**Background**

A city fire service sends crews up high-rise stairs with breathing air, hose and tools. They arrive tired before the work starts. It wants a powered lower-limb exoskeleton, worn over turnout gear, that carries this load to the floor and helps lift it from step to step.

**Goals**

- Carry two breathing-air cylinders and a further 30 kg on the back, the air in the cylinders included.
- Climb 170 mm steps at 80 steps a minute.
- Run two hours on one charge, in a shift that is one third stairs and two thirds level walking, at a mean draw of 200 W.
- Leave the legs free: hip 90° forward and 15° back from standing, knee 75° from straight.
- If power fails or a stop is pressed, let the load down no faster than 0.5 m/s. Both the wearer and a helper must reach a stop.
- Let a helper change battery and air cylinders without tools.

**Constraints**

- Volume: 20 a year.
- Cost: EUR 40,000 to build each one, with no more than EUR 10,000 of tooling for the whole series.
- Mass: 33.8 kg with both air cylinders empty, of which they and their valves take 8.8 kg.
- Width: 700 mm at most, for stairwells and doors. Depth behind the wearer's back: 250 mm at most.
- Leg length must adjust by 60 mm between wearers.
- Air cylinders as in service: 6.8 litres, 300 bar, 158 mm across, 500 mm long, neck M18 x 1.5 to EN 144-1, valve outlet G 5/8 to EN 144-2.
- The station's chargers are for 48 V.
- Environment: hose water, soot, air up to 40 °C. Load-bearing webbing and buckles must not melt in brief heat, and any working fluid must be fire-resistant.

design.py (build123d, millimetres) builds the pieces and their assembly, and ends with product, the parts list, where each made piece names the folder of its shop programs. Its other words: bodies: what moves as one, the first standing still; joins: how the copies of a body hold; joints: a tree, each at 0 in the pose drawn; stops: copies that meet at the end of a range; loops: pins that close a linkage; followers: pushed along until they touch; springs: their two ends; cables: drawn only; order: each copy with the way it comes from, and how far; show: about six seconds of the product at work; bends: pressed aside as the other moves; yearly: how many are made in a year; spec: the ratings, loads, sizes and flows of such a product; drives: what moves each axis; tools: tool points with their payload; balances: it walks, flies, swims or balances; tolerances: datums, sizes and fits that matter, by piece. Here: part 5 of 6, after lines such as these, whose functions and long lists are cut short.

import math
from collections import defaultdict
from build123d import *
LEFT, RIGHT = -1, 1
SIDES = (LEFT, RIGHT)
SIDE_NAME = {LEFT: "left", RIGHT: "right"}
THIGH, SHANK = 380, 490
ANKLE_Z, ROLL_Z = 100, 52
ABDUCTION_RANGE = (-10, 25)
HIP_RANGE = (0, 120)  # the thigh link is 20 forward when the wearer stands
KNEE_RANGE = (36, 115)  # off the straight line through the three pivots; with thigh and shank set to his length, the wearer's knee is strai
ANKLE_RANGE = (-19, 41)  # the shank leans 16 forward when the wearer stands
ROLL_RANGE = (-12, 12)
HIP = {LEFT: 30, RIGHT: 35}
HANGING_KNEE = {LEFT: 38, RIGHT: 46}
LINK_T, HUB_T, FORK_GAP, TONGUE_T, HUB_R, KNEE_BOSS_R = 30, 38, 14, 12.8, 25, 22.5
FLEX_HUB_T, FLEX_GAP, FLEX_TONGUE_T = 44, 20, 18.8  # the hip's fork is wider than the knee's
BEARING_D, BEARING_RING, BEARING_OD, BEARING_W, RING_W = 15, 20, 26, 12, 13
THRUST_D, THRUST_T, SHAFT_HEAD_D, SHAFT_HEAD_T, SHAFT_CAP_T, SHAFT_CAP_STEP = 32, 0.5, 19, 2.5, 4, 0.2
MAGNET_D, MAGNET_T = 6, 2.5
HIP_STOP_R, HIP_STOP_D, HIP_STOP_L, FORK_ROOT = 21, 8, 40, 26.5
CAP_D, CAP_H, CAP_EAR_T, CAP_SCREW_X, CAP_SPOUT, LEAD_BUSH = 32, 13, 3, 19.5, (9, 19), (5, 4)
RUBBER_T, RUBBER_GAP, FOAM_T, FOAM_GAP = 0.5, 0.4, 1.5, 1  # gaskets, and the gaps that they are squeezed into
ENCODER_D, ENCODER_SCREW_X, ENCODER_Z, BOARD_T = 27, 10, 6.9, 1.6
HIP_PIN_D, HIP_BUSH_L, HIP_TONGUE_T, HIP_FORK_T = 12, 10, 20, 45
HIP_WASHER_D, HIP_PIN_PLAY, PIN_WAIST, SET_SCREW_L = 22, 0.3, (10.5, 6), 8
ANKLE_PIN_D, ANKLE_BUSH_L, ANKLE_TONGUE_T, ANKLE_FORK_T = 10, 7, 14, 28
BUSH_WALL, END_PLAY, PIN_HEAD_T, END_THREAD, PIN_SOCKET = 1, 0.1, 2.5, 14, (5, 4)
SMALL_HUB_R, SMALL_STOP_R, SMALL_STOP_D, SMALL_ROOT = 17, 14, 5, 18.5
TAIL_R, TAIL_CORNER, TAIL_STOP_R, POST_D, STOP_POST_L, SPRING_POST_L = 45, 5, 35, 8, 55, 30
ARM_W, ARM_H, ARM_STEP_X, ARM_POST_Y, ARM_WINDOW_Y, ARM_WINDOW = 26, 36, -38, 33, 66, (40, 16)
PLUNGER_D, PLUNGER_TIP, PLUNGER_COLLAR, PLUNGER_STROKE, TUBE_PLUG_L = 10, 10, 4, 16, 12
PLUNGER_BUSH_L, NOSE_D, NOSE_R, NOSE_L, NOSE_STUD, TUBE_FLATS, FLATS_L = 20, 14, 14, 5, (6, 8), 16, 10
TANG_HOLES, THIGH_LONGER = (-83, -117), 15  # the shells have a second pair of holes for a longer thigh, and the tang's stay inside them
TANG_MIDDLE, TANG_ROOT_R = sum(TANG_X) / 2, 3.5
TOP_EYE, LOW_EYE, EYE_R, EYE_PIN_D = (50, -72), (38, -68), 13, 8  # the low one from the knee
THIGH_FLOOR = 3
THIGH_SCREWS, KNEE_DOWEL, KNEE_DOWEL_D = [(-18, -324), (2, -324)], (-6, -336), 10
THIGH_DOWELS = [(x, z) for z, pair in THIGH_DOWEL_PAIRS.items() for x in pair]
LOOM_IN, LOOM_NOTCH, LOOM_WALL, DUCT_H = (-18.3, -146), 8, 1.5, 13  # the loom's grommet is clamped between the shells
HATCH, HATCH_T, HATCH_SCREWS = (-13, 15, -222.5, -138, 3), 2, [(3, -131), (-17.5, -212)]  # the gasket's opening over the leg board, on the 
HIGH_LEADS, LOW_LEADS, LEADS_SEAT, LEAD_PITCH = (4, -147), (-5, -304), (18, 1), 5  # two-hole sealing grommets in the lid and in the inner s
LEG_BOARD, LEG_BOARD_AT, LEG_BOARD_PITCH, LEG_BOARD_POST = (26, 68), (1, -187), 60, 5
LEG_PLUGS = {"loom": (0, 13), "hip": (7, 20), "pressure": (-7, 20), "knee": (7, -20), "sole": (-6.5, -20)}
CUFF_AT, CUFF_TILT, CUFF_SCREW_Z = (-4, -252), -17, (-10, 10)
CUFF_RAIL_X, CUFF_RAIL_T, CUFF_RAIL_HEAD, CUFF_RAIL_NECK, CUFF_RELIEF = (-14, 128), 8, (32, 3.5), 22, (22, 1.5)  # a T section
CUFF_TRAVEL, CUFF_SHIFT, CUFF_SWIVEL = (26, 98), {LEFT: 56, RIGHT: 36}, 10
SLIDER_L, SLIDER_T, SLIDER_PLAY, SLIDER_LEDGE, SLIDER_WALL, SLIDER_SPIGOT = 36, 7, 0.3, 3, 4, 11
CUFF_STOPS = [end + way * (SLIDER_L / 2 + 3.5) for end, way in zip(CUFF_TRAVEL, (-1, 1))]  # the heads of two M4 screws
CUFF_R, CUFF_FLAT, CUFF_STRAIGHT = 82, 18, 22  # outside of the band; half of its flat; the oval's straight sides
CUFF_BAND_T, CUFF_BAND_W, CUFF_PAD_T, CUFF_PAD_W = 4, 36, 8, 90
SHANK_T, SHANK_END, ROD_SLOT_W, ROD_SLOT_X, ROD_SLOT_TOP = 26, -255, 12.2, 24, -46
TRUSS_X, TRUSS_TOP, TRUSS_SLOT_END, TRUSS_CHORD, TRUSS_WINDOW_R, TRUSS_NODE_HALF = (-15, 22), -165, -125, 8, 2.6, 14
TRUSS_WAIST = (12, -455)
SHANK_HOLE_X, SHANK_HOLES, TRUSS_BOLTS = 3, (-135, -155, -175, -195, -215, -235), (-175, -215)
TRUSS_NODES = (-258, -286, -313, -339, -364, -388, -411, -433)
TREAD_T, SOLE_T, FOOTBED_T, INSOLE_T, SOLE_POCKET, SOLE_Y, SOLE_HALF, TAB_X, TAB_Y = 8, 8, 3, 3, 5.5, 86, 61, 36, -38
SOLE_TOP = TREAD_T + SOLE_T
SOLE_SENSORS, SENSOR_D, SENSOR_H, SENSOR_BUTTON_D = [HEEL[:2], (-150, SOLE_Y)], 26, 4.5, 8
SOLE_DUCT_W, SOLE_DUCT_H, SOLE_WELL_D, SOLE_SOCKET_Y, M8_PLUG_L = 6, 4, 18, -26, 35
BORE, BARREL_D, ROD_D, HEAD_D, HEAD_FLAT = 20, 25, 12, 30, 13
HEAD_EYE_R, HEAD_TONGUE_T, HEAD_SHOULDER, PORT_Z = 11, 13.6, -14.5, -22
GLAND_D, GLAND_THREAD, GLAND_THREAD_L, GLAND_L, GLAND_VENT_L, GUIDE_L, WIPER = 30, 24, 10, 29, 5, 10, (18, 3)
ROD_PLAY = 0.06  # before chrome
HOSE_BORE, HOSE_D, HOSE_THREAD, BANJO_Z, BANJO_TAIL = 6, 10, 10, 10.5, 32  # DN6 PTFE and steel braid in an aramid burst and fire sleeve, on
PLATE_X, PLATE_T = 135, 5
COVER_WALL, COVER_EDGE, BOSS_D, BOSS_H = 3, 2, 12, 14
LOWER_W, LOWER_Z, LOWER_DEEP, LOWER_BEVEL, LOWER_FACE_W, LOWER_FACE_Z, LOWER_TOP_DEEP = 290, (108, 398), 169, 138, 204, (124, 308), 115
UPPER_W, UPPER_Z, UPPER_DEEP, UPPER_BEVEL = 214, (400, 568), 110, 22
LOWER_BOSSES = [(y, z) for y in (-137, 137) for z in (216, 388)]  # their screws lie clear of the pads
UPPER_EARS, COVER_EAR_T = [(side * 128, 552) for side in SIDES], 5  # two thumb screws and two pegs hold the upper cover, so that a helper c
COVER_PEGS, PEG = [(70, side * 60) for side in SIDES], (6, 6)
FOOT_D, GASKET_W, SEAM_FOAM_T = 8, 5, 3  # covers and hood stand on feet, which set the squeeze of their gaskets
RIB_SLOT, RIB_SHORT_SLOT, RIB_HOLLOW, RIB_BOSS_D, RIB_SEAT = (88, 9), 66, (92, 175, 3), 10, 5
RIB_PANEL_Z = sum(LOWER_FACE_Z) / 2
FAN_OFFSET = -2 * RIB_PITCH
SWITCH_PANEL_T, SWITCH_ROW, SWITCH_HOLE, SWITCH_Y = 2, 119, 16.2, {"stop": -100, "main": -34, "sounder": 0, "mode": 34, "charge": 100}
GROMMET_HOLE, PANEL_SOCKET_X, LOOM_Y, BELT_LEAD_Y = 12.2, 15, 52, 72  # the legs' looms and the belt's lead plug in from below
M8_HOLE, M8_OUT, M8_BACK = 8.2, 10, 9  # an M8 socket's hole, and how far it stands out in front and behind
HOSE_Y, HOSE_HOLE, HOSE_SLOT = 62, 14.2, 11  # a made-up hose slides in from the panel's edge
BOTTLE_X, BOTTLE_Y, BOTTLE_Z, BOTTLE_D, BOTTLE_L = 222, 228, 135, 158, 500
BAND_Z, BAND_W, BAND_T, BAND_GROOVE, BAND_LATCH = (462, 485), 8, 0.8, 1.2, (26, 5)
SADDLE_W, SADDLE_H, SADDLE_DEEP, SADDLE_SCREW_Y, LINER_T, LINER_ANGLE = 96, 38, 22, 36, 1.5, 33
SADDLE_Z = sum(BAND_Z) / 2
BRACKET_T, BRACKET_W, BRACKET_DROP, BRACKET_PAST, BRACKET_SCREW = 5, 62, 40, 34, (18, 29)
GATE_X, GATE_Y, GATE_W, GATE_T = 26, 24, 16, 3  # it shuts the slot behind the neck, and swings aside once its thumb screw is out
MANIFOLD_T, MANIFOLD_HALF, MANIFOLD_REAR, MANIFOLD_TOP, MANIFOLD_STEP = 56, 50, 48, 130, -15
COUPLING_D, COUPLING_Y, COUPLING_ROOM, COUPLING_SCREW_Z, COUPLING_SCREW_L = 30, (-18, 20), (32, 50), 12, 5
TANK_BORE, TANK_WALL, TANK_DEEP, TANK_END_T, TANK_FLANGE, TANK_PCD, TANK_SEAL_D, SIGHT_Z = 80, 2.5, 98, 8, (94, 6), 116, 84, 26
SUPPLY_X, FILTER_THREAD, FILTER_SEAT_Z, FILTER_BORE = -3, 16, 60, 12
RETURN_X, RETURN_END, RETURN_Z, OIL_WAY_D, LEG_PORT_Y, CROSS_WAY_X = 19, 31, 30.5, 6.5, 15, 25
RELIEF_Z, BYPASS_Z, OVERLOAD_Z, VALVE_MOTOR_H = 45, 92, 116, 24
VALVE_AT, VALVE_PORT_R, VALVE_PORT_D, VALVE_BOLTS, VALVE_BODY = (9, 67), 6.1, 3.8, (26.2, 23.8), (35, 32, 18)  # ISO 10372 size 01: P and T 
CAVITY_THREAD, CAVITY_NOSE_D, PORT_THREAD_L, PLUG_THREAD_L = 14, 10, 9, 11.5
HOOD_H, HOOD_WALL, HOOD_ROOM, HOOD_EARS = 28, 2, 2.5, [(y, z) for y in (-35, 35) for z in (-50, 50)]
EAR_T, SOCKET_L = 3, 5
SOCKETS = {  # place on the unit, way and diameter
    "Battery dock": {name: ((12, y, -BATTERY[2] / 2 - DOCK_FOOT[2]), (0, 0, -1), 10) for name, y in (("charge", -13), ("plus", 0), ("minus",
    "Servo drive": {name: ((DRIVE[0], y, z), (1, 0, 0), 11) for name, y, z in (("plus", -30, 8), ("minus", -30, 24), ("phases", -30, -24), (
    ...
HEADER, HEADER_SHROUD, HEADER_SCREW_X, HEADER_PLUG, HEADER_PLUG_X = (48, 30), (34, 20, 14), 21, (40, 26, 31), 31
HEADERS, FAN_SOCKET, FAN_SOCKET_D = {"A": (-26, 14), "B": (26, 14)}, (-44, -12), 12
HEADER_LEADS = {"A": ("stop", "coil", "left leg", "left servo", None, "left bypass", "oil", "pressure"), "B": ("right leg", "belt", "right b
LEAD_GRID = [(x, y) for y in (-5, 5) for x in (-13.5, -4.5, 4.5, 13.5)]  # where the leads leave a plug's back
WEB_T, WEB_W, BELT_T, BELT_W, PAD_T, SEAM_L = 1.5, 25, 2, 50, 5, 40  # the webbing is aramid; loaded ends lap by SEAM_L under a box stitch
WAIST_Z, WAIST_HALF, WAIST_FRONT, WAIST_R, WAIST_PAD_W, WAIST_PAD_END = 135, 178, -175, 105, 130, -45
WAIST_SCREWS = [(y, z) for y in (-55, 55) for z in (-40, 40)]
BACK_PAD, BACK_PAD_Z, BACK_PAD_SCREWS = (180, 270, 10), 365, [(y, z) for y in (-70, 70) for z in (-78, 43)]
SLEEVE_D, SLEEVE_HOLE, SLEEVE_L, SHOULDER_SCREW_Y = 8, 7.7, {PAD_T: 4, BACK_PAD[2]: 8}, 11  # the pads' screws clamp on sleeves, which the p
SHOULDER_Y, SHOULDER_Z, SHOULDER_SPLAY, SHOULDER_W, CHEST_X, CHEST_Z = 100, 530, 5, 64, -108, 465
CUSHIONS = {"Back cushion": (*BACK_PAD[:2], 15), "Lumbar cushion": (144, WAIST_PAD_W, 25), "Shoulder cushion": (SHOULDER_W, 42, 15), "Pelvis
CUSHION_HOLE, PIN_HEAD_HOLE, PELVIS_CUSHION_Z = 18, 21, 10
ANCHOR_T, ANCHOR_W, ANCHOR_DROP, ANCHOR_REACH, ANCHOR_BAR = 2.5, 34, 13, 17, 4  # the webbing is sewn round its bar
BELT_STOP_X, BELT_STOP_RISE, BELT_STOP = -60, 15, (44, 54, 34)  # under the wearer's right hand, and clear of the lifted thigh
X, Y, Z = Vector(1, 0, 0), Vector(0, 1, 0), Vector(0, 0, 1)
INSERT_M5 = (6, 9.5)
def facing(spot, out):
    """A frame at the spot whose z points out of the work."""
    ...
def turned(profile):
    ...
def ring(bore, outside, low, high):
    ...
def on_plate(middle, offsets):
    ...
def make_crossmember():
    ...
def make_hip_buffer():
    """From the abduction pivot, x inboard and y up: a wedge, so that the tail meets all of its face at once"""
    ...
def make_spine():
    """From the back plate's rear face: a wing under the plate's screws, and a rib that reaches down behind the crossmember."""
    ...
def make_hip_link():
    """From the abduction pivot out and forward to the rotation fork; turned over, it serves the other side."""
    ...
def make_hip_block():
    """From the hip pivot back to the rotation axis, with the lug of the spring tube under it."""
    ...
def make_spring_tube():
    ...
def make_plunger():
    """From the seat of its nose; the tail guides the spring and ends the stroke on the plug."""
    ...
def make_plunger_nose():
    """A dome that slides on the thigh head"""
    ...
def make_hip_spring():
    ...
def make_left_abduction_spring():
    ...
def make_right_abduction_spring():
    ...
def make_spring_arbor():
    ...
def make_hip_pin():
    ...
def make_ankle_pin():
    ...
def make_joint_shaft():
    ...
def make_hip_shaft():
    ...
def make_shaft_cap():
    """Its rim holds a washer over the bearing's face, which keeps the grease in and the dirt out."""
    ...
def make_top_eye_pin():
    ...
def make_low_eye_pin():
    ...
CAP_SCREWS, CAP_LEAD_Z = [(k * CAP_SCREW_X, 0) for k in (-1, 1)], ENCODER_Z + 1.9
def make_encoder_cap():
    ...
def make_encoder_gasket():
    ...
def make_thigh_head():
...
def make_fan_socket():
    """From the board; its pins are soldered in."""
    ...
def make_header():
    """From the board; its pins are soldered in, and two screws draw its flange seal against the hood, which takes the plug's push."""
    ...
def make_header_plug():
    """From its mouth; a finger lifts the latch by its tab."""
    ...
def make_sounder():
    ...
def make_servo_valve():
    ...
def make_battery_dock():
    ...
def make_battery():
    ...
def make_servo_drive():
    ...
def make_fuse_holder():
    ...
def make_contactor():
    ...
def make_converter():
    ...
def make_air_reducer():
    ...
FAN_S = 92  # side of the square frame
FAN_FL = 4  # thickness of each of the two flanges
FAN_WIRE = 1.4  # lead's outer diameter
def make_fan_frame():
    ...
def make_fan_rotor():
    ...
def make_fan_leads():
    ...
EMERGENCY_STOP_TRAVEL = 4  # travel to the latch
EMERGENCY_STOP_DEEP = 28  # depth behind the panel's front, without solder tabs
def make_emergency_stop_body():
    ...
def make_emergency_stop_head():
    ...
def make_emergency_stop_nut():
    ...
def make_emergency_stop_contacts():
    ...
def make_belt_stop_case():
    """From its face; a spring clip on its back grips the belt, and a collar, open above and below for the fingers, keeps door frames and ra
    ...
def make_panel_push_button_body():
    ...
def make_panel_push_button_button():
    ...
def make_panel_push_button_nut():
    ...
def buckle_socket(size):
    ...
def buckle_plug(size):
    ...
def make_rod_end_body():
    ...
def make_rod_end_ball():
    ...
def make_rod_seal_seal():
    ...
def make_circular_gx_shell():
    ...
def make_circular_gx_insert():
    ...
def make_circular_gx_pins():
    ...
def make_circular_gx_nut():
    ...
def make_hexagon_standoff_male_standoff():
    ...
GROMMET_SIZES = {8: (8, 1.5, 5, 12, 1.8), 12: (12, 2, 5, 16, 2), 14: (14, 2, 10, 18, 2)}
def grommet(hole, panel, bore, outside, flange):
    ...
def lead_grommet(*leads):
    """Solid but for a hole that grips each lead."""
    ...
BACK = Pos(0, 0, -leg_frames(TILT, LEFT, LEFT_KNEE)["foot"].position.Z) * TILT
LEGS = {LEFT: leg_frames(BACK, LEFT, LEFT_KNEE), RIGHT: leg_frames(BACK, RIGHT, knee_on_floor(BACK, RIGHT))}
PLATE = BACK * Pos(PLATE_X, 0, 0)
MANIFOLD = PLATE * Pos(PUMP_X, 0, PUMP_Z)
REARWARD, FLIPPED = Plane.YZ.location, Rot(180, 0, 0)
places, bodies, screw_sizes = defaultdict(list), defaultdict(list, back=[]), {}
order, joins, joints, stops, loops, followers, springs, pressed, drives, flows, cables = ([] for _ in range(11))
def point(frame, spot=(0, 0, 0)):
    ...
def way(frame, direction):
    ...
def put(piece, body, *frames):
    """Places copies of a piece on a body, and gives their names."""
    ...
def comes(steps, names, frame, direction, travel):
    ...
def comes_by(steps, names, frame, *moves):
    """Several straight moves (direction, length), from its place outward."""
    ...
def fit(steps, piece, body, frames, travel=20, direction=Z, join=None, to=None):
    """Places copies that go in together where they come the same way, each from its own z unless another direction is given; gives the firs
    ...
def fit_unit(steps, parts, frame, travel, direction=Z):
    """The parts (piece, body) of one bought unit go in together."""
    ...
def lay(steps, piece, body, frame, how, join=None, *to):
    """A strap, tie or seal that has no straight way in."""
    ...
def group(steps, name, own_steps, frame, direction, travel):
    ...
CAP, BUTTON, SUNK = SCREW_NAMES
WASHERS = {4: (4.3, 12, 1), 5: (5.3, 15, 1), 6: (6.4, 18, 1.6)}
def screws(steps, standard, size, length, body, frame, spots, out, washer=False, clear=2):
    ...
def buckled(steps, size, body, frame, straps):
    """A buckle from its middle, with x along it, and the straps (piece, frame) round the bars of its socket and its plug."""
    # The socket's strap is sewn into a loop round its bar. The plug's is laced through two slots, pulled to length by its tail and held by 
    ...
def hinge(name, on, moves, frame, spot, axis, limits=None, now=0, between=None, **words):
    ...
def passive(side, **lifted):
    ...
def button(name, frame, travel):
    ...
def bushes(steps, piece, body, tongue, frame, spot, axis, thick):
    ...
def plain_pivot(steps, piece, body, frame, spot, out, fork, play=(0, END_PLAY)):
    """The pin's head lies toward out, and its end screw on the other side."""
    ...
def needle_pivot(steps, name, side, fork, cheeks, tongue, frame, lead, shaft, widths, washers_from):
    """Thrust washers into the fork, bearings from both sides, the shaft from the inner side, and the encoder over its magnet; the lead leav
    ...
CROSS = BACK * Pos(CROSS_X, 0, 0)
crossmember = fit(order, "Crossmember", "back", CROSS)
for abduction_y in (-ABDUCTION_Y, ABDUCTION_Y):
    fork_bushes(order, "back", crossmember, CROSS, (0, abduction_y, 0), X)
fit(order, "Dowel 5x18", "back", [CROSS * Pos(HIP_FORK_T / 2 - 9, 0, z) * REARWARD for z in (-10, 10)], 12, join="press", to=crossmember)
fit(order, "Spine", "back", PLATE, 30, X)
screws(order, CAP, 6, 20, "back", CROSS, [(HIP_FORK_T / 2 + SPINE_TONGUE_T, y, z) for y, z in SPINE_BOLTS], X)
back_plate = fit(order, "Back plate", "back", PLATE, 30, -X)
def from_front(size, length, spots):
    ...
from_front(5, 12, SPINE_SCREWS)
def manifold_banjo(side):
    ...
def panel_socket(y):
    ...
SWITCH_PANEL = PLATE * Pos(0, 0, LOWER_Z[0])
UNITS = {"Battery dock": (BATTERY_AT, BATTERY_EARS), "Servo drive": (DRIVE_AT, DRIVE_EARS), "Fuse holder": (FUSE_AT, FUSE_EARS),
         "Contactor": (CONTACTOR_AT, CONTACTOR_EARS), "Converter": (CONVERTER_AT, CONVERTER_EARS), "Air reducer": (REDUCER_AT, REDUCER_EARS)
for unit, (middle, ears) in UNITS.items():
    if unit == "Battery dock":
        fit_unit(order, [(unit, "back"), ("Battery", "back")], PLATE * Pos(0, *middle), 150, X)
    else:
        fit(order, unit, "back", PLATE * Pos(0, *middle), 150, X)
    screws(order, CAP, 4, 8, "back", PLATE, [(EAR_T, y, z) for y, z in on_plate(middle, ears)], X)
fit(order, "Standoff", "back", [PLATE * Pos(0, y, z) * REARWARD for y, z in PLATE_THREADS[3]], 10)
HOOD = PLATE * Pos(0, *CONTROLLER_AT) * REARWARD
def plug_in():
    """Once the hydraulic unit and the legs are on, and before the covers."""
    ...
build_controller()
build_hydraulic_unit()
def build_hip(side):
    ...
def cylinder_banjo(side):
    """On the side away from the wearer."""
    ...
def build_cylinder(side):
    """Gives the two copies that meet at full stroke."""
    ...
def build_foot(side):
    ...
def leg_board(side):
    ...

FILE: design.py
def build_leg(side):
    leg, name = LEGS[side], SIDE_NAME[side]
    thigh_body, shank_body, yoke_body = f"{name} thigh", f"{name} shank", f"{name} ankle yoke"
    thigh, shank, yoke, out, half = leg["thigh"], leg["shank"], leg["yoke"], Y * side, LINK_T / 2
    across = lambda spots, y: [(x, side * y, z) for x, z in spots]
    hip_block, nose = build_hip(side)

    head_steps, lid_steps, steps = [], [], []
    head = fit(head_steps, "Thigh head", thigh_body, thigh)
    hip_stop = fit(head_steps, "Dowel 8x40", thigh_body, thigh * facing((0, -HIP_STOP_L / 2, -HIP_STOP_R), Y), 45, join="press", to=head)
    outer = fit(steps, f"{name.title()} outer thigh", thigh_body, thigh)
    fit(steps, "Dowel 10x30", thigh_body, thigh * facing(across([KNEE_DOWEL], half)[0], -out), 17, join="press", to=outer)
    fit(steps, "Dowel 5x18", thigh_body, [thigh * facing(spot, -out) for spot in across(THIGH_DOWELS, 9)], 12, join="press", to=outer)
    board_y = half - THIGH_FLOOR - LEG_BOARD_POST
    fit(steps, "Leg board", thigh_body, leg_board(side), 15)
    screws(steps, CAP, 3, 6, thigh_body, thigh, across(LEG_BOARD_SCREWS, board_y - BOARD_T), -out)
    comes(steps, put("Loom grommet", thigh_body, thigh * facing((LOOM_IN[0], 0, LOOM_IN[1]), -X)), thigh, -out, 15)
    lay(steps, "Loom tie", thigh_body, thigh * Pos(LOOM_IN[0] + LOOM_WALL + 1.8, 0, LOOM_IN[1]) * REARWARD * Rot(0, 0, 90), "tied")
    group(steps, f"{name} thigh head", head_steps, thigh, -out, 20)
    inner = fit(steps, f"{name.title()} inner thigh", thigh_body, thigh, 20, -out)
    screws(steps, CAP, 4, 16, thigh_body, thigh, across(THIGH_SCREWS, 6 - half), -out)
    bolts = [(TANG_MIDDLE, z) for z in TANG_HOLES]
    screws(steps, BUTTON, 6, 40, thigh_body, thigh, across(bolts, half), out)
    fit(steps, "Lock nut M6", thigh_body, [thigh * facing(spot, -out) for spot in across(bolts, -half)], 12)
    inward = lambda spot, y: thigh * Pos(across([spot], -y)[0]) * Rot(side * 90, 0, 0)
    lid_face = half + FOAM_GAP + HATCH_T
    fit(steps, "Knee grommet", thigh_body, inward(LOW_LEADS, half - LEADS_SEAT[1]), 8, join="press", to=inner)
    lid = fit(lid_steps, "Hatch lid", thigh_body, thigh * Pos(0, -side * (lid_face - HATCH_T / 2), 0) * Rot(90, 0, 0))
    fit(lid_steps, "Hatch gasket", thigh_body, thigh * Pos(0, -side * (half + FOAM_GAP - FOAM_T / 2), 0) * Rot(90, 0, 0), 5, Z * -side, join="glue", to=lid)
    fit(lid_steps, "Hatch grommet", thigh_body, inward(HIGH_LEADS, lid_face), 8, join="press", to=lid)
    group(steps, f"{name} hatch", lid_steps, thigh, -out, 10)
    screws(steps, BUTTON, 3, 8, thigh_body, thigh, across(HATCH_SCREWS, -lid_face), -out)
    group(order, thigh_body, steps, thigh, -Z, 60)
    needle_pivot(order, f"{name} hip", side, thigh_body, (head, head), f"{name} hip block", thigh, -1, "Hip shaft", (FLEX_HUB_T, FLEX_GAP, FLEX_TONGUE_T), -X)
    hinge(f"{name} hip", f"{name} hip block", thigh_body, thigh, (0, 0, 0), Y, HIP_RANGE, HIP[side], [hip_block, hip_stop], **passive(side, abduction=ABDUCTION_RANGE[1], knee=HANGING_KNEE[side]))
    followers.append({"joint": f"{name} plunger", "between": [nose, head], "toward": -1})

    steps, truss_steps = [], []
    shank_link = fit(steps, "Shank", shank_body, shank)
    truss = fit(truss_steps, "Shank truss", shank_body, shank)
    bushes(truss_steps, "Ankle bush", shank_body, truss, shank, (0, 0, -SHANK), Y, ANKLE_TONGUE_T)
    group(steps, f"{name} truss", truss_steps, shank, X, 50)
    bolts = [(SHANK_HOLE_X, z) for z in TRUSS_BOLTS]
    screws(steps, CAP, 6, 35, shank_body, shank, across(bolts, SHANK_T / 2), out)
    fit(steps, "Lock nut M6", shank_body, [shank * facing(spot, -out) for spot in across(bolts, -SHANK_T / 2)], 12)
    group(order, shank_body, steps, thigh, -Z - X / 4, 60)
    needle_pivot(order, f"{name} knee", side, thigh_body, (outer, inner), shank_body, thigh * Pos(0, 0, -THIGH), 1, "Joint shaft", (HUB_T, FORK_GAP, TONGUE_T), X + Z / 5)
    hinge(f"{name} knee", thigh_body, shank_body, shank, (0, 0, 0), -Y, KNEE_RANGE, leg["knee"], holds_by="load")
    straight, bent = joints[-1]["range"]
    stops.extend({"joint": f"{name} knee", "at": end, "between": pair} for end, pair in ((straight, build_cylinder(side)), (bent, [shank_link, outer])))
    for z in TIE_NODES:
        lay(order, "Shank tie", shank_body, shank * Pos(truss_edge(1, z), 0, z) * Rot(0, TRUSS_TAPER, 0), "tied", "tie", truss)

    steps = []
    ankle_yoke = fit(steps, "Ankle yoke", yoke_body, yoke)
    bushes(steps, "Ankle bush", yoke_body, ankle_yoke, yoke, (0, 0, ROLL_Z - ANKLE_Z), X, ANKLE_TONGUE_T)
    ankle_stop = fit(steps, "Dowel 5x28", yoke_body, yoke * facing((0, -ANKLE_FORK_T / 2, -SMALL_STOP_R), Y), 30, join="press", to=ankle_yoke)
    group(order, yoke_body, steps, yoke, -Z, 40)
    plain_pivot(order, "Ankle pin", yoke_body, yoke, (0, 0, 0), -out, ANKLE_FORK_T)
    hinge(f"{name} ankle", shank_body, yoke_body, yoke, (0, 0, 0), Y, ANKLE_RANGE, leg["ankle"], [truss, ankle_stop], **passive(side))
    roll_stop = build_foot(side)
    hinge(f"{name} ankle roll", yoke_body, f"{name} foot", leg["base"], (0, 0, 0), X, ROLL_RANGE, leg["roll"], [ankle_yoke, roll_stop], **passive(side))
    build_cuff(side)


def build_cuff(side):
    name, shift = SIDE_NAME[side], CUFF_SHIFT[side]
    thigh_body, slider_body, body = f"{name} thigh", f"{name} cuff slider", f"{name} cuff"
    mount = LEGS[side]["thigh"] * Pos(CUFF_AT[0], -side * (LINK_T / 2 + CUFF_RAIL_T), CUFF_AT[1]) * Rot(0, CUFF_TILT, 0) * Rot(90 + side * 90, 0, 0)
    seat, cuff, steps = mount * Pos(shift, 0, 0) * Rot(-90, 0, 0), mount * Pos(shift, SLIDER_T + CUFF_R, 0), []
    spigot_end = SLIDER_T + CUFF_BAND_T + SLIDER_PLAY
    fit(order, "Cuff block", thigh_body, mount * Rot(90, 0, 0), 20, -Z)
    screws(order, SUNK, 5, 30, thigh_body, mount, [(0, 0, z) for z in CUFF_SCREW_Z], Y)
    slider = fit(steps, "Cuff slider", slider_body, seat)
    fit(steps, "Insert M5", slider_body, seat * Pos(0, 0, spigot_end), 12, join="press", to=slider)
    group(order, slider_body, steps, mount, X, CUFF_RAIL_X[1] - shift + SLIDER_L / 2 + 2)
    ends = [screws(order, CAP, 4, 6, thigh_body, mount, [(x, 0, 0)], Y) for x in CUFF_STOPS]
    band = fit(order, "Cuff band", body, cuff, 20, Y)
    screws(order, BUTTON, 5, 10, slider_body, seat, [(0, 0, spigot_end)], Z, washer=True, clear=CUFF_R)
    fit(order, "Cuff pad", body, cuff, 20, Y, join="glue", to=band)
    cuff_ring = fit(order, "Cuff ring", body, cuff * CUFF_RING, 20, -Y)
    for piece, end in (("Cuff tab", -1), ("Cuff strap", 0)):  # the strap is pulled back through the ring and closes on itself by hook and loop, at girths from 540 to 760
        lay(order, piece, body, cuff, "threaded", "tie", cuff_ring)
        screws(order, BUTTON, 4, 8, body, cuff, *cuff_screws(CUFF_R + BELT_T, end), washer=True)
    travel = [end - shift for end in CUFF_TRAVEL]
    joints.append({"name": slider_body, "type": "slide", "on": thigh_body, "moves": slider_body, "at": point(seat), "axis": way(mount, X), "range": travel, "holds_by": "load"})
    stops.extend({"joint": slider_body, "at": end, "between": [slider, stop]} for end, stop in zip(travel, ends))
    hinge(body, slider_body, body, seat, (0, 0, SLIDER_T), Z, (-CUFF_SWIVEL, CUFF_SWIVEL), 0, [band, slider], holds_by="load")


TIE_NODES = TRUSS_NODES[2::4]
TRUSS_TAPER = math.degrees(math.atan((TRUSS_X[1] - TRUSS_WAIST[0]) / (SHANK_END - TRUSS_WAIST[1])))
build_leg(LEFT)
build_leg(RIGHT)
plug_in()


def build_covers():
    steps, face = [], PLATE * Pos(LOWER_DEEP, 0, RIB_PANEL_Z) * REARWARD
    fit(order, "Cover gasket", "back", PLATE * Pos(FOAM_T / 2, 0, 0) * REARWARD, 175, join="glue", to=back_plate)
    cover = fit(steps, "Lower cover", "back", PLATE)
    fit(steps, "Insert M4", "back", [PLATE * facing((0, y, z), -X) for y, z in LOWER_BOSSES], 10, join="press", to=cover)
    fit(steps, "Seam gasket", "back", PLATE * Pos(0, 0, LOWER_Z[1] + SEAM_FOAM_T / 2), 10, join="glue", to=cover)
    fit(steps, "Ribbed panel", "back", face)
    fit_unit(steps, [("Fan frame", "back"), ("Fan rotor", "fan"), ("Fan leads", "back")], FAN, 170)
    for x, y in FAN_SCREWS:  # the nuts go into the fan's open corners
        comes_by(steps, put("Lock nut M4", "back", face * Pos(x, y, -COVER_WALL - FAN_FL) * FLIPPED), face, (Y, math.copysign(12, y - FAN_OFFSET)), (Z, -LOWER_DEEP))
    screws(steps, BUTTON, 4, 20, "back", face, [(x, y, RIB_SEAT) for x, y in FAN_SCREWS], Z)
    hinge("fan", "back", "fan", FAN, (0, 0, 0), Z)
    group(order, "lower cover", steps, PLATE, X, 175)
    from_front(4, 12, LOWER_BOSSES)
    comes_by(order, put("Upper cover", "back", PLATE), PLATE, (Z, PEG[1] - 1), (X, UPPER_DEEP))
    fit(order, "Thumb screw", "back", [PLATE * facing((COVER_EAR_T, y, z), X) for y, z in UPPER_EARS], 12)


FAN = PLATE * Pos(LOWER_DEEP - COVER_WALL, 0, RIB_PANEL_Z + FAN_OFFSET) * REARWARD * FLIPPED
build_covers()


def air_coupling(side):
    return BACK * facing((BOTTLE_X, side * (BOTTLE_Y - 30), BOTTLE_Z + AIR_OUT_Z), Y * -side)


def build_air_cylinder(side):
    bottle = BACK * Pos(BOTTLE_X, side * BOTTLE_Y, BOTTLE_Z)
    seat, steps = bottle * Pos(0, 0, SADDLE_Z - BOTTLE_Z), []
    saddle = fit(steps, "Saddle", "back", seat)
    fit(steps, "Saddle liner", "back", seat, 20, X, join="glue", to=saddle)
    group(order, f"{SIDE_NAME[side]} saddle", steps, seat, X, 20)
    from_front(5, 16, [(side * BOTTLE_Y + k * SADDLE_SCREW_Y, SADDLE_Z) for k in (-1, 1)])
    fit(order, "Neck bracket", "back", bottle, 20, X)
    screws(order, BUTTON, 5, 10, "back", bottle, [(PLATE_X - BOTTLE_X + BRACKET_T, k * BRACKET_SCREW[0], -BRACKET_SCREW[1]) for k in (-1, 1)], X)
    steps = []
    air_cylinder = fit(steps, "Air cylinder", "back", bottle)
    handwheel = f"{SIDE_NAME[side]} handwheel"
    valve = fit_unit(steps, [("Air valve", "back"), ("Air handwheel", handwheel)], bottle * Rot(0, 0, side * 90), 25, -Z)
    hinge(handwheel, "back", handwheel, bottle, (0, 0, -66), Z, holds_by=valve)  # about three turns from shut to open, inside the valve
    fit(steps, "Air coupling", "back", air_coupling(side), AIR_OUT_L + 2)
    group(order, f"{SIDE_NAME[side]} air cylinder", steps, bottle, X, 120)
    gate = bottle * Pos(GATE_X, 0, -BRACKET_T)
    fit(order, "Neck gate", "back", gate * Pos(0, 0, -GATE_T / 2) * Rot(90 - side * 90, 0, 0), 30, X)
    fit(order, "Pad sleeve 4", "back", gate * facing((0, -side * GATE_Y, 0), -Z), 6)
    screws(order, BUTTON, 5, 10, "back", gate, [(0, -side * GATE_Y, -SLEEVE_L[PAD_T])], -Z, washer=True)
    fit(order, "Thumb screw", "back", gate * facing((0, side * GATE_Y, -GATE_T), -Z), 12)
    for z in BAND_Z:
        lay(order, "Bottle band", "back", bottle * Pos(0, 0, z - BOTTLE_Z), "tied", "tie", air_cylinder, saddle)


build_air_cylinder(LEFT)
build_air_cylinder(RIGHT)


def build_harness():
    def on_pad(length, thick, spots):
        if thick in SLEEVE_L:
            fit(order, f"Pad sleeve {SLEEVE_L[thick]}", "back", [BACK * facing((PLATE_FRONT, y, z), -X) for y, z in spots], thick + 2)
        screws(order, BUTTON, 5, length, "back", BACK, [(PLATE_FRONT - SLEEVE_L.get(thick, thick), y, z) for y, z in spots], -X, washer=True)

    def lay_cushion(piece, face, under):
        fit(order, piece, "back", face * Pos(0, 0, -CUSHIONS[piece][2] / 2), 20, -Z, join="glue", to=under)

    lay_cushion("Pelvis cushion", CROSS * Pos(-HIP_FORK_T / 2, 0, PELVIS_CUSHION_Z) * REARWARD, crossmember)
    back_pad = fit(order, "Back pad", "back", BACK * Pos(PLATE_FRONT - BACK_PAD[2], 0, BACK_PAD_Z) * REARWARD, 20, -Z)
    on_pad(14, BACK_PAD[2], on_plate((0, BACK_PAD_Z), BACK_PAD_SCREWS))
    lay_cushion("Back cushion", BACK * Pos(PLATE_FRONT - BACK_PAD[2], 0, BACK_PAD_Z) * REARWARD, back_pad)
    waist, steps = BACK * Pos(0, 0, WAIST_Z), []
    belts = buckled(steps, 50, "back", waist * Pos(WAIST_FRONT - LOOP_50, 0, 0) * REARWARD * Rot(0, 0, 180), [("Waist belt", waist), ("Adjusting belt", waist * FLIPPED)])
    waist_pad = fit(steps, "Waist pad", "back", waist, 80, X)
    joins.extend([waist_pad, belt, "sew"] for belt in belts)
    group(order, "waist belt", steps, waist, -X, 20)
    on_pad(10, PAD_T, on_plate((0, WAIST_Z), WAIST_SCREWS))
    lay_cushion("Lumbar cushion", waist * Pos(PLATE_FRONT - PAD_T, 0, 0) * REARWARD, waist_pad)
    chest, harness = BACK * Pos(0, 0, CHEST_Z), []
    chest_straps = buckled(harness, 25, "back", chest * Pos(CHEST_WEB_X - LOOP_25, 0, 0) * REARWARD, [("Chest strap", chest * FLIPPED), ("Adjusting chest strap", chest)])
    for side, chest_strap in zip(SIDES, chest_straps):
        plane, steps = BACK * shoulder_frame(side), []
        anchor = fit(steps, "Webbing anchor", "back", plane, 20, X)
        tab, webbing = buckled(steps, 25, "back", plane * Pos(down_shoulder(SHOULDER_BUCKLE, LOOP_25)) * Rot(0, 0, SHOULDER_AIM) * Rot(90, 0, 0), [("Shoulder tab", plane), ("Shoulder webbing", plane)])
        joins.append([webbing, anchor, "tie"])
        shoulder_pad = fit(steps, "Shoulder pad", "back", plane, 60, join="sew", to=tab)
        joins.append([shoulder_pad, chest_strap, "sew"])
        group(harness, f"{SIDE_NAME[side]} shoulder strap", steps, plane, X, 20)
    group(order, "harness", harness, BACK, -X, 20)
    on_pad(10, PAD_T, SHOULDER_SCREWS[0::3] + SHOULDER_SCREWS[1::3])
    on_pad(8, ANCHOR_T, SHOULDER_SCREWS[2::3])
    for count, side in enumerate(SIDES, 1):
        lay_cushion("Shoulder cushion", BACK * shoulder_frame(side) * Pos(PLATE_FRONT - PAD_T, 0, 0) * Rot(0, 90, 0), f"Shoulder pad-{count}")
    case, _ = fit_unit(order, [("Belt stop case", "back"), ("Belt stop head", "belt stop")], BELT_STOP_FRAME, 56, Y)
    joins.append([case, belts[0], "clamp"])
    button("belt stop", BELT_STOP_FRAME, EMERGENCY_STOP_TRAVEL)


BELT_STOP_FRAME = BACK * Plane((BELT_STOP_X, BELT_Y + BELT_T / 2 + BELT_STOP[2], WAIST_Z + BELT_STOP_RISE), x_dir=-X, z_dir=Y).location
build_harness()

# ---------------------------------------------------------------- hoses and cables

RED, BLACK_LEAD, GREY, ORANGE = "red plastic", "black rubber", "grey plastic", "orange plastic"
BEND = 3.3  # least bend radius, in diameters


def run(body, frame, *corners):
    """A stretch of a cable that lies on one body, by its corners."""
    return body, [(frame * Pos(Vector(corner))).position for corner in corners]

def cable(diameter, finish, *runs):
    """Rounds the corners of each run; from one run to the next the cable hangs free."""
    stations = []
    for body, corners in runs:
        legs = [b - a for a, b in zip(corners, corners[1:])]
        ways = [leg.normalized() for leg in legs]
        needs = [0, *(BEND * diameter * math.tan(math.radians(a.get_angle(b)) / 2) for a, b in zip(ways, ways[1:])), 0]
        room = [leg.length / max(a + b, 1e-6) for leg, a, b in zip(legs, needs, needs[1:])]
        spots = [(corners[0], ways[0])]
        for k in range(1, len(legs)):
            reach = needs[k] * min(room[k - 1], room[k], 2)
            spots += [(corners[k] - ways[k - 1] * reach, ways[k - 1]), (corners[k] + ways[k] * reach, ways[k])]
        spots.append((corners[-1], ways[-1]))
        for k, (spot, heading) in enumerate(spots):
            if k == 0 or (spot - spots[k - 1][0]).length > 0.5:
                stations.append([body, [round(v, 2) for v in spot], [round(v, 4) for v in heading]])
    cables.append({"d": diameter, "finish": finish, "through": stations})


def seen_from(frame, other, spot):
    return (frame.inverse() * other * Pos(Vector(spot))).position


def socket(unit, name, straight):
    """The mouth of a unit's socket, and a corner so far in front of it, from the back plate."""
    spot, out, _ = SOCKETS[unit][name]
    mouth = Vector(0, *UNITS[unit][0]) + Vector(spot) + Vector(out) * SOCKET_L
    return [mouth, mouth + Vector(out) * straight]


def plug(name, straight):
    """Where a lead leaves its plug on the controller, and a corner so far behind."""
    key = next(key for key, leads in HEADER_LEADS.items() if name in leads)
    return end_of(HOOD * Pos(*HEADERS[key], HEADER_PLUG_X + HEADER_PLUG[2]), LEAD_GRID[HEADER_LEADS[key].index(name)], Z, straight)


def end_of(frame, spot, out, straight):
    return [seen_from(PLATE, frame, Vector(spot) + out * step) for step in (0, straight)]


def in_pack(diameter, finish, start, *way_and_end):
    *corners, end = way_and_end
    cable(diameter, finish, run("back", PLATE, *start, *corners, *end[::-1]))


def two_cores(start, *way_and_end, apart=Y):
    """A sheathed lead that ends in a red and a black core, at a part that has solder tabs or leads."""
    *corners, (end, corner) = way_and_end
    fork = end + (corner - end).normalized() * 16
    in_pack(3, GREY, start, *corners, [fork, corner])
    for finish, aside in ((RED, apart * 0.8), (BLACK_LEAD, apart * -0.8)):
        cable(1.4, finish, run("back", PLATE, fork + aside, end + aside))


def switch_tabs(name, height, straight):
    return end_of(SWITCH_PANEL, (SWITCH_ROW, SWITCH_Y[name], height), Z, straight)


def past_tank(y):
    """Down between the plate and the tank's fins or the motor, to the back of a socket in the switch panel."""
    return [(3.5, y, 200), (3.5, y, 146), end_of(panel_socket(y), (0, 0, -SWITCH_PANEL_T - M8_BACK), -Z, 6)]


def below_panel(y, straight):
    return end_of(panel_socket(y), (0, 0, M8_PLUG_L), Z, straight)


def wire_pack():
    half, motor = MANIFOLD_T / 2, MANIFOLD * Pos(0, -MANIFOLD_T / 2, 0) * Rot(90, 0, 0)
    phases, encoder = (end_of(motor, Vector(spot) + Y * 10, Y, 24) for spot in MOTOR_SOCKETS.values())
    servo = {side: end_of(MANIFOLD, (VALVE_AT[0], side * (half + VALVE_BODY[2] + VALVE_MOTOR_H + 5), VALVE_AT[1]), Y * side, 14) for side in SIDES}
    bypass = {side: end_of(MANIFOLD, (MANIFOLD_REAR + 44, side * LEG_PORT_Y, BYPASS_Z), X, 11) for side in SIDES}
    in_pack(4, RED, socket("Battery dock", "plus", 17), (50, 3, 386), socket("Fuse holder", "in", 25))
    in_pack(4, BLACK_LEAD, socket("Battery dock", "minus", 17), (56, 22, 386), socket("Servo drive", "minus", 23))
    in_pack(4, RED, socket("Fuse holder", "out", 68), (93, -93, 322), socket("Contactor", "in", 42))
    in_pack(4, RED, socket("Contactor", "out", 48), (99, -111, 330), (99, 10, 330), socket("Servo drive", "plus", 60))
    in_pack(2.5, RED, socket("Fuse holder", "branch", 25), (56, 89, 334), (92, 89, 310), socket("Converter", "plus", 65))
    in_pack(2.5, BLACK_LEAD, socket("Servo drive", "minus", 10), (50, 99, 352), (92, 99, 316), socket("Converter", "minus", 65))
    in_pack(3, GREY, socket("Converter", "out", 73), (100, 109, 362), plug("supply", 38))
    two_cores(socket("Converter", "enable", 106), (133, 40, 224), (119, -34, 222), switch_tabs("main", 33, 50))
    in_pack(6, ORANGE, socket("Servo drive", "phases", 73), (108, -122, 322), (108, -122, 250), phases)
    in_pack(4, GREY, socket("Servo drive", "encoder", 84), (117, -88, 332), (106, -84, 240), encoder)
    in_pack(3, GREY, plug("drive", 22), (80, -10, 372), (68, 40, 376), socket("Servo drive", "bus", 33))
    in_pack(3, GREY, plug("coil", 11), socket("Contactor", "coil", 17))
    in_pack(4, GREY, plug("stop", 64), (126, -100, 310), switch_tabs("stop", EMERGENCY_STOP_DEEP, 90))
    two_cores(plug("mode", 64), (126, 34, 335), switch_tabs("mode", 33, 110))
    two_cores(plug("sounder", 70), (132, -36, 320), (134, -34, 226), (119, 0, 180), switch_tabs("sounder", 24, 28))
    # The fan's lead is 400 long: the lower cover comes 250 back before its plug is drawn
    two_cores(end_of(HOOD, (*FAN_SOCKET, HOOD_H + M8_PLUG_L), Z, 16), (84, -134, 296), (132, -133, 270), (134, -120, 200), (146, -66, 200), (146, -62, 282), (146, 0, 282), end_of(FAN, (0, -FAN_S / 2 - 12, FAN_WIRE / 2), Vector(0, -1, 0.1), 36))
    in_pack(3, GREY, plug("pressure", 19), (78, -76, 300), (56, -78, 276), end_of(MANIFOLD, (SUPPLY_X, -half - 37, BYPASS_Z), -Y, 11))
    in_pack(3, GREY, plug("oil", 23), (85, -74, 300), end_of(MANIFOLD, (CROSS_WAY_X, -half - 28, BYPASS_Z), -Y, 14))
    in_pack(4, GREY, socket("Battery dock", "charge", 15), (104, -8, 386), (122, 100, 350), switch_tabs("charge", 14, 60))
    in_pack(4, GREY, plug("left servo", 16), servo[LEFT])
    in_pack(4, GREY, plug("right servo", 16), (72, 76, 334), servo[RIGHT])
    in_pack(3, GREY, plug("left bypass", 62), (140, -60, 316), (160, -15, 288), bypass[LEFT])
    in_pack(3, GREY, plug("right bypass", 62), (140, 0, 318), (158, 15, 292), bypass[RIGHT])
    in_pack(4, GREY, plug("left leg", 20), (60, -89, 304), (24, -66, 276), (8, -54, 240), *past_tank(-LOOM_Y))
    in_pack(4, GREY, plug("right leg", 20), (66, -54, 300), (20, -40, 274), (10, 46, 232), *past_tank(LOOM_Y))
    in_pack(4, GREY, plug("belt", 20), (66, -42, 312), (30, 0, 290), (12, 60, 240), *past_tank(BELT_LEAD_Y))
    belt_stop = end_of(BELT_STOP_FRAME, (-BELT_STOP[0] / 2 - 8, 0, 8 - BELT_STOP[2]), -X, 20)
    in_pack(5, BLACK_LEAD, below_panel(BELT_LEAD_Y, 17), (14, 160, 60), (-60, 186, 112), belt_stop)
    for side in SIDES:
        mouth, corner = socket("Air reducer", SIDE_NAME[side], 60)
        in_pack(7, BLACK_LEAD, [mouth, Vector(BOTTLE_X - PLATE_X, corner.Y, corner.Z)], end_of(air_coupling(side), (0, 0, 34), Z, 40))


def wire_leg(side):
    leg, name = LEGS[side], SIDE_NAME[side]
    link, block, thigh, shank, foot = (f"{name} {part}" for part in ("hip link", "hip block", "thigh", "shank", "foot"))
    outward = lambda *spots: [(x, side * y, z) for x, y, z in spots]
    on_thigh = lambda *spots: run(thigh, leg["thigh"], *spots)
    board_plug = lambda which: seen_from(leg["thigh"], leg_board(side), (*LEG_PLUGS[which], BOARD_T + 3))
    (hip_y, cap_y), apart = (-hub / 2 - RUBBER_GAP - CAP_LEAD_Z for hub in (FLEX_HUB_T, HUB_T)), LEAD_PITCH / 2
    lid, wall = LINK_T / 2 + FOAM_GAP + HATCH_T + 2, LINK_T / 2 - LEADS_SEAT[1] + 2  # the grommets' outer faces
    (high_x, high_z), (low_x, low_z), loom_z = HIGH_LEADS, LOW_LEADS, LOOM_IN[1]

    def through_wall(x, z, outside, flange, inside):
        return outward((x, -outside, z), (x, -flange, z), (x, 6 - flange, z), (x, inside, z))

    def along_arm(x, z):
        return outward((x, ARM_WINDOW_Y - 12, z), (x, ARM_WINDOW_Y + 12, z))

    banjo = [seen_from(leg["cylinder"], cylinder_banjo(side), (BANJO_TAIL + step, 0, BANJO_Z)) for step in (34, -12)]
    tail = end_of(manifold_banjo(side), (BANJO_TAIL - 12, 0, BANJO_Z), X, 12)
    cable(HOSE_D, BLACK_LEAD, run("back", PLATE, *tail, *outward((SWITCH_ROW, HOSE_Y, tail[0].Z), (SWITCH_ROW, HOSE_Y, 66), (40, 48, 50), (20, 100, 46))), run(link, leg["link"], *along_arm(*ARM_HOSE)),
          run(block, leg["block"], *outward((36, 12, 60), (-46, 22, 60), (-56, 24, 20))), run(f"{name} cylinder", leg["cylinder"], *banjo))
    cable(5, BLACK_LEAD, run("back", PLATE, *below_panel(side * LOOM_Y, 26), *outward((8, 104, 45))), run(link, leg["link"], *along_arm(*ARM_LOOM)),
          run(block, leg["block"], *outward((26, -8, 52), (-6, -8, 46))), on_thigh(*outward((-60, -2, loom_z + 24), (-48, 0, loom_z)), *((LOOM_IN[0] + LOOM_WALL + x, 0, loom_z) for x in (3, 7)), (5, 0, loom_z), (5, 0, loom_z - 20), board_plug("loom")))
    cable(3, BLACK_LEAD, on_thigh(*outward((0, hip_y, -10), (0, hip_y, -34), (-6, -17, -66), (-6, -17, -102), (-4, -30, high_z + 18)), *through_wall(high_x + side * apart, high_z, 30, lid, -7.5), board_plug("hip")))
    cable(3, BLACK_LEAD, run(f"{name} cylinder", leg["cylinder"], *outward((HEAD_FLAT + 37, 0, PORT_Z), (HEAD_FLAT + 50, 0, PORT_Z), (HEAD_FLAT + 46, -24, PORT_Z - 14), (20, -24, PORT_Z - 26))),
          on_thigh(*outward((high_x + 22, -34, high_z - 6)), *through_wall(high_x - side * apart, high_z, 35, lid, -7.5), board_plug("pressure")))

    def up_duct(x, outside, y, which):
        return [*through_wall(x, low_z, outside, wall, y), *outward((-20, y, -274), (-11, y, -219)), board_plug(which)]

    cable(3, BLACK_LEAD, on_thigh(*outward((0, cap_y, 10 - THIGH), (0, cap_y, 30 - THIGH)), *up_duct(low_x - apart, -cap_y, -1, "knee")))
    behind_truss = [(truss_edge(1, z) + 3, 0, z) for z in (-296, -424)]
    socket_y = -SOLE_SOCKET_Y
    cable(4, BLACK_LEAD, on_thigh(*up_duct(low_x + apart, 32, 3, "sole")[::-1], *outward((low_x + 6, -40, low_z - 24))),
          run(shank, leg["shank"], *outward((6, -36, -50), (12, -15.5, -80), (17, -15.5, -112), (17, -15.5, -256), (26, -12, -274)), *behind_truss, *outward((20, 20, -440))),
          run(foot, leg["foot"], *outward((8, 44, 104), (0, socket_y, 76), (0, socket_y, SOLE_TOP + M8_PLUG_L))))
    high, low = SOLE_TOP - SENSOR_H / 2, TREAD_T + SOLE_DUCT_H - 1.2
    for x, y in SOLE_SENSORS:
        aside = math.copysign(1.2, x)
        cable(2, BLACK_LEAD, run(foot, leg["foot"], *outward((x - math.copysign(SENSOR_D / 2, x), -y, high), (8 * aside, -y, high), (aside, -y, low + 1), (aside, 12 - y, low), (aside, socket_y, low))))


wire_pack()
wire_leg(LEFT)
wire_leg(RIGHT)


def copies(piece, shape):
    return [frame * shape for frame in places[piece]]


if __name__ == "__main__":
    assembly = Compound(children=[
        *copies("Crossmember", make_crossmember()),  # Crossmember
        *copies("Spine", make_spine()),  # Spine
        *copies("Hip buffer", make_hip_buffer()),  # Hip buffer
        *copies("Hip link", make_hip_link()),  # Hip link
        *copies("Hip block", make_hip_block()),  # Hip block
        *copies("Spring tube", make_spring_tube()),  # Spring tube
        *copies("Plunger", make_plunger()),  # Plunger
        *copies("Plunger nose", make_plunger_nose()),  # Plunger nose
        *copies("Hip spring", make_hip_spring()),  # Hip spring
        *copies("Left abduction spring", make_left_abduction_spring()),  # Left abduction spring
        *copies("Right abduction spring", make_right_abduction_spring()),  # Right abduction spring
        *copies("Spring arbor", make_spring_arbor()),  # Spring arbor
        *copies("Hip pin", make_hip_pin()),  # Hip pin
        *copies("Ankle pin", make_ankle_pin()),  # Ankle pin
        *copies("Joint shaft", make_joint_shaft()),  # Joint shaft
        *copies("Hip shaft", make_hip_shaft()),  # Hip shaft
        *copies("Shaft cap", make_shaft_cap()),  # Shaft cap
        *copies("Top eye pin", make_top_eye_pin()),  # Top eye pin
        *copies("Low eye pin", make_low_eye_pin()),  # Low eye pin
        *copies("Encoder cap", make_encoder_cap()),  # Encoder cap
        *copies("Encoder gasket", make_encoder_gasket()),  # Encoder gasket
        *copies("Thigh head", make_thigh_head()),  # Thigh head
        *copies("Left outer thigh", make_left_outer_thigh()),  # Left outer thigh
        *copies("Left inner thigh", make_left_inner_thigh()),  # Left inner thigh
        *copies("Right outer thigh", make_right_outer_thigh()),  # Right outer thigh
        *copies("Right inner thigh", make_right_inner_thigh()),  # Right inner thigh
        *copies("Hatch lid", make_hatch_lid()),  # Hatch lid
        *copies("Hatch gasket", make_hatch_gasket()),  # Hatch gasket
        *copies("Cuff block", make_cuff_block()),  # Cuff block
        *copies("Cuff slider", make_cuff_slider()),  # Cuff slider
        *copies("Cylinder head", make_cylinder_head()),  # Cylinder head
        *copies("Barrel", make_barrel()),  # Barrel
        *copies("Gland", make_gland()),  # Gland
        *copies("Piston", make_piston()),  # Piston
        *copies("Piston rod", make_piston_rod()),  # Piston rod
        *copies("Shank", make_shank()),  # Shank
        *copies("Shank truss", make_shank_truss()),  # Shank truss
        *copies("Ankle yoke", make_ankle_yoke()),  # Ankle yoke
        *copies("Ankle base", make_ankle_base()),  # Ankle base
        *copies("Left sole plate", make_left_sole_plate()),  # Left sole plate
        *copies("Right sole plate", make_right_sole_plate()),  # Right sole plate
        *copies("Tread", make_tread()),  # Tread
        *copies("Footbed", make_footbed()),  # Footbed
        *copies("Footbed gasket", make_footbed_gasket()),  # Footbed gasket
        *copies("Insole", make_insole()),  # Insole
        *copies("Heel cup", make_heel_cup()),  # Heel cup
        *copies("Back plate", make_back_plate()),  # Back plate
        *copies("Lower cover", make_lower_cover()),  # Lower cover
        *copies("Upper cover", make_upper_cover()),  # Upper cover
        *copies("Cover gasket", make_cover_gasket()),  # Cover gasket
        *copies("Seam gasket", make_seam_gasket()),  # Seam gasket
        *copies("Controller hood", make_controller_hood()),  # Controller hood
        *copies("Hood gasket", make_hood_gasket()),  # Hood gasket
        *copies("Ribbed panel", make_ribbed_panel()),  # Ribbed panel
        *copies("Switch panel", make_switch_panel()),  # Switch panel
        *copies("Saddle", make_saddle()),  # Saddle
        *copies("Saddle liner", make_saddle_liner()),  # Saddle liner
        *copies("Neck bracket", make_neck_bracket()),  # Neck bracket
        *copies("Neck gate", make_neck_gate()),  # Neck gate
        *copies("Manifold", make_manifold()),  # Manifold
        *copies("Tank", make_tank()),  # Tank
        *copies("Controller board", make_controller_board()),  # Controller board
        *copies("Leg board", make_leg_board()),  # Leg board
        *copies("Encoder board", make_encoder_board()),  # Encoder board
        *copies("Cuff band", make_cuff_band()),  # Cuff band
        *copies("Cuff pad", make_cuff_pad()),  # Cuff pad
        *copies("Cuff strap", make_cuff_strap()),  # Cuff strap
        *copies("Cuff tab", make_cuff_tab()),  # Cuff tab
        *copies("Toe strap", make_toe_strap()),  # Toe strap
        *copies("Instep strap", make_instep_strap()),  # Instep strap
        *copies("Instep pad", make_instep_pad()),  # Instep pad
        *copies("Waist pad", make_waist_pad()),  # Waist pad
        *copies("Waist belt", make_waist_belt()),  # Waist belt
        *copies("Shoulder pad", make_shoulder_pad()),  # Shoulder pad
        *copies("Shoulder tab", make_shoulder_tab()),  # Shoulder tab
        *copies("Shoulder webbing", make_shoulder_webbing()),  # Shoulder webbing
        *copies("Chest strap", make_chest_strap()),  # Chest strap
        *copies("Back pad", make_back_pad()),  # Back pad
        *copies("Adjusting belt", make_adjusting_belt()),  # Adjusting belt
        *copies("Adjusting chest strap", make_adjusting_chest_strap()),  # Adjusting chest strap
        *copies("Back cushion", make_back_cushion()),  # Back cushion
        *copies("Lumbar cushion", make_lumbar_cushion()),  # Lumbar cushion
        *copies("Shoulder cushion", make_shoulder_cushion()),  # Shoulder cushion
        *copies("Pelvis cushion", make_pelvis_cushion()),  # Pelvis cushion
        *copies("Bearing outer ring", bearing_ring(BEARING_RING + 0.04, BEARING_OD, BEARING_W)),  # Bearing outer ring
        *copies("Bearing inner ring", bearing_ring(BEARING_D, BEARING_RING, RING_W)),  # Bearing inner ring
        *copies("Thrust washer", ring(BEARING_RING + 0.2, THRUST_D, 0, THRUST_T)),  # Thrust washer
        *copies("Hip bush", wrapped_bush(HIP_PIN_D, HIP_BUSH_L)),  # Hip bush
        *copies("Hip washer", ring(HIP_PIN_D + 0.2, HIP_WASHER_D, 0, BUSH_WALL)),  # Hip washer
        *copies("Ankle bush", flanged_bush(ANKLE_PIN_D, ANKLE_BUSH_L)),  # Ankle bush
        *copies("Eye bush", wrapped_bush(EYE_PIN_D, 12)),  # Eye bush
        *copies("Rod guide", wrapped_bush(ROD_D, GUIDE_L)),  # Rod guide
        *copies("Plunger bush", wrapped_bush(PLUNGER_D, PLUNGER_BUSH_L)),  # Plunger bush
        *copies("Dowel 5x18", dowel(5, 18)),  # Dowel 5x18
        *copies("Dowel 5x28", dowel(5, 28)),  # Dowel 5x28
        *copies("Dowel 5x45", dowel(SMALL_STOP_D, HIP_FORK_T)),  # Dowel 5x45
        *copies("Dowel 8x40", dowel(HIP_STOP_D, HIP_STOP_L)),  # Dowel 8x40
        *copies("Dowel 8x55", dowel(POST_D, STOP_POST_L)),  # Dowel 8x55
        *copies("Dowel 10x30", dowel(KNEE_DOWEL_D, LINK_T)),  # Dowel 10x30
        *copies("Set screw M5x5", set_screw(5, COUPLING_SCREW_L)),  # Set screw M5x5
        *copies("Set screw M5x8", set_screw(5, SET_SCREW_L)),  # Set screw M5x8
        *copies("Pad sleeve 4", ring(5.3, SLEEVE_D, 0, 4)),  # Pad sleeve 4
        *copies("Pad sleeve 8", ring(5.3, SLEEVE_D, 0, 8)),  # Pad sleeve 8
        *copies("Large washer M4", ring(*WASHERS[4][:2], 0, WASHERS[4][2])),  # Large washer M4
        *copies("Large washer M5", ring(*WASHERS[5][:2], 0, WASHERS[5][2])),  # Large washer M5
        *copies("Large washer M6", ring(*WASHERS[6][:2], 0, WASHERS[6][2])),  # Large washer M6
        *copies("Lock nut M4", nut(4, 7, 3.2, 1.8)),  # Lock nut M4
        *copies("Lock nut M6", nut(6, 10, 5.2, 1.8)),  # Lock nut M6
        *copies("Rod nut", nut(8, 13, 4)),  # Rod nut
        *copies("Bladder nut", nut(10, 16, 5)),  # Bladder nut
        *copies("Insert M3", ring(3, 4, -6, 0)),  # Insert M3
        *copies("Insert M4", ring(4, 5, -8, 0)),  # Insert M4
        *copies("Insert M5", ring(5, INSERT_M5[0], -INSERT_M5[1], 0)),  # Insert M5
        *copies("E-clip", make_e_clip()),  # E-clip
        *copies("Board screw", make_board_screw()),  # Board screw
        *copies("Encoder magnet", turned([(0, 0), (MAGNET_D / 2, 0), (MAGNET_D / 2, MAGNET_T), (0, MAGNET_T)])),  # Encoder magnet
        *copies("Head seal", o_ring(17.5, 1.5)),  # Head seal
        *copies("Tank seal", o_ring(TANK_SEAL_D - 2, 2)),  # Tank seal
        *copies("Pump seal", o_ring(9, 1.5)),  # Pump seal
        *copies("Standoff", make_hexagon_standoff_male_standoff()),  # Standoff
        *copies("Spring post", shoulder_screw(SPRING_POST_L)),  # Spring post
        *copies("Thumb screw", make_thumb_screw()),  # Thumb screw
        *copies("Spring plug", screw_plug(14, TUBE_PLUG_L, 19, 6)),  # Spring plug
        *copies("Filling plug", screw_plug(CAVITY_THREAD, PORT_THREAD_L, 19, 6)),  # Filling plug
        *copies("Port plug", screw_plug(HOSE_THREAD, 7, 14, 5)),  # Port plug
        *copies("Hose grommet", grommet(*GROMMET_SIZES[14])),  # Hose grommet
        *copies("Loom grommet", grommet(*GROMMET_SIZES[8])),  # Loom grommet
        *copies("Hatch grommet", lead_grommet(3, 3)),  # Hatch grommet
        *copies("Knee grommet", lead_grommet(3, 4)),  # Knee grommet
        *copies("Lead bush", ring(2.9, LEAD_BUSH[0] + 0.4, 0, LEAD_BUSH[1])),  # Lead bush
        *copies("Hip tie", make_hip_tie()),  # Hip tie
        *copies("Loom tie", relief_tie(5)),  # Loom tie
        *copies("Shank tie", make_shank_tie()),  # Shank tie
        *copies("Bottle band", make_bottle_band()),  # Bottle band
        *copies("Piston seal", make_rod_seal_seal()),  # Piston seal
        *copies("Rod wiper", ring(ROD_D - ROD_PLAY, WIPER[0] + 0.1, 0, WIPER[1])),  # Rod wiper
        *copies("Breather", make_breather()),  # Breather
        *copies("Rod end body", make_rod_end_body()),  # Rod end body
        *copies("Rod end ball", make_rod_end_ball()),  # Rod end ball
        *copies("Sole sensor", make_sole_sensor()),  # Sole sensor
        *copies("Sole socket", make_sole_socket()),  # Sole socket
        *copies("Sole plug", make_m8_plug()),  # Sole plug
        *copies("Loom socket", make_panel_socket()),  # Loom socket
        *copies("Belt socket", make_panel_socket()),  # Belt socket
        *copies("Fan socket", make_fan_socket()),  # Fan socket
        *copies("Socket nut", nut(8, 11, 2.5)),  # Socket nut
        *copies("Loom plug", make_m8_plug()),  # Loom plug
        *copies("Belt plug", make_m8_plug()),  # Belt plug
        *copies("Fan plug", make_m8_plug()),  # Fan plug
        *copies("Header A", make_header()),  # Header A
        *copies("Header B", make_header()),  # Header B
        *copies("Header plug A", make_header_plug()),  # Header plug A
        *copies("Header plug B", make_header_plug()),  # Header plug B
        *copies("Sounder", make_sounder()),  # Sounder
        *copies("Sounder nut", make_panel_push_button_nut()),  # Sounder nut
        *copies("Motor case", make_motor_case()),  # Motor case
        *copies("Motor shaft", make_motor_shaft()),  # Motor shaft
        *copies("Coupling", make_coupling()),  # Coupling
        *copies("Pump case", make_pump_case()),  # Pump case
        *copies("Pump shaft", make_pump_shaft()),  # Pump shaft
        *copies("Check valve", ring(3, 8, -7, -0.5)),  # Check valve
        *copies("Bladder", make_bladder()),  # Bladder
        *copies("Level window", make_level_window()),  # Level window
        *copies("Filter", make_filter()),  # Filter
        *copies("Relief valve", make_relief_valve()),  # Relief valve
        *copies("Overload valve", make_overload_valve()),  # Overload valve
        *copies("Bypass valve", make_bypass_valve()),  # Bypass valve
        *copies("Servo valve", make_servo_valve()),  # Servo valve
        *copies("Pressure sensor", make_pressure_sensor()),  # Pressure sensor
        *copies("Oil thermometer", make_oil_thermometer()),  # Oil thermometer
        *copies("Banjo fitting", make_banjo()),  # Banjo fitting
        *copies("Battery", make_battery()),  # Battery
        *copies("Battery dock", make_battery_dock()),  # Battery dock
        *copies("Servo drive", make_servo_drive()),  # Servo drive
        *copies("Fuse holder", make_fuse_holder()),  # Fuse holder
        *copies("Contactor", make_contactor()),  # Contactor
        *copies("Converter", make_converter()),  # Converter
        *copies("Fan frame", make_fan_frame()),  # Fan frame
        *copies("Fan rotor", make_fan_rotor()),  # Fan rotor
        *copies("Fan leads", make_fan_leads()),  # Fan leads
        *copies("Stop button body", make_emergency_stop_body()),  # Stop button body
        *copies("Stop button head", make_emergency_stop_head()),  # Stop button head
        *copies("Stop button nut", make_emergency_stop_nut()),  # Stop button nut
        *copies("Stop button contacts", make_emergency_stop_contacts()),  # Stop button contacts
        *copies("Belt stop case", make_belt_stop_case()),  # Belt stop case
        *copies("Belt stop head", make_emergency_stop_head()),  # Belt stop head
        *copies("Switch body", make_panel_push_button_body()),  # Switch body
        *copies("Switch button", make_panel_push_button_button()),  # Switch button
        *copies("Switch nut", make_panel_push_button_nut()),  # Switch nut
        *copies("Charging socket shell", make_circular_gx_shell()),  # Charging socket shell
        *copies("Charging socket insert", make_circular_gx_insert()),  # Charging socket insert
        *copies("Charging socket pins", make_circular_gx_pins()),  # Charging socket pins
        *copies("Charging socket nut", make_circular_gx_nut()),  # Charging socket nut
        *copies("Buckle 25 socket", buckle_socket(25)),  # Buckle 25 socket
        *copies("Buckle 25 plug", buckle_plug(25)),  # Buckle 25 plug
        *copies("Buckle 50 socket", buckle_socket(50)),  # Buckle 50 socket
        *copies("Buckle 50 plug", buckle_plug(50)),  # Buckle 50 plug
        *copies("Cuff ring", make_cuff_ring()),  # Cuff ring
        *copies("Webbing anchor", make_webbing_anchor()),  # Webbing anchor
        *copies("Air cylinder", make_air_cylinder()),  # Air cylinder
        *copies("Air valve", make_air_valve()),  # Air valve
        *copies("Air handwheel", make_air_handwheel()),  # Air handwheel

        *copies("Air coupling", make_air_coupling()),  # Air coupling
        *copies("Air reducer", make_air_reducer()),  # Air reducer
        *copies("Button screw M3x8", screw(*screw_sizes["Button screw M3x8"])),  # Button screw M3x8
        *copies("Button screw M4x10", screw(*screw_sizes["Button screw M4x10"])),  # Button screw M4x10
        *copies("Button screw M4x20", screw(*screw_sizes["Button screw M4x20"])),  # Button screw M4x20
        *copies("Button screw M4x8", screw(*screw_sizes["Button screw M4x8"])),  # Button screw M4x8
        *copies("Button screw M5x10", screw(*screw_sizes["Button screw M5x10"])),  # Button screw M5x10
        *copies("Button screw M5x14", screw(*screw_sizes["Button screw M5x14"])),  # Button screw M5x14
        *copies("Button screw M5x8", screw(*screw_sizes["Button screw M5x8"])),  # Button screw M5x8
        *copies("Button screw M6x12", screw(*screw_sizes["Button screw M6x12"])),  # Button screw M6x12
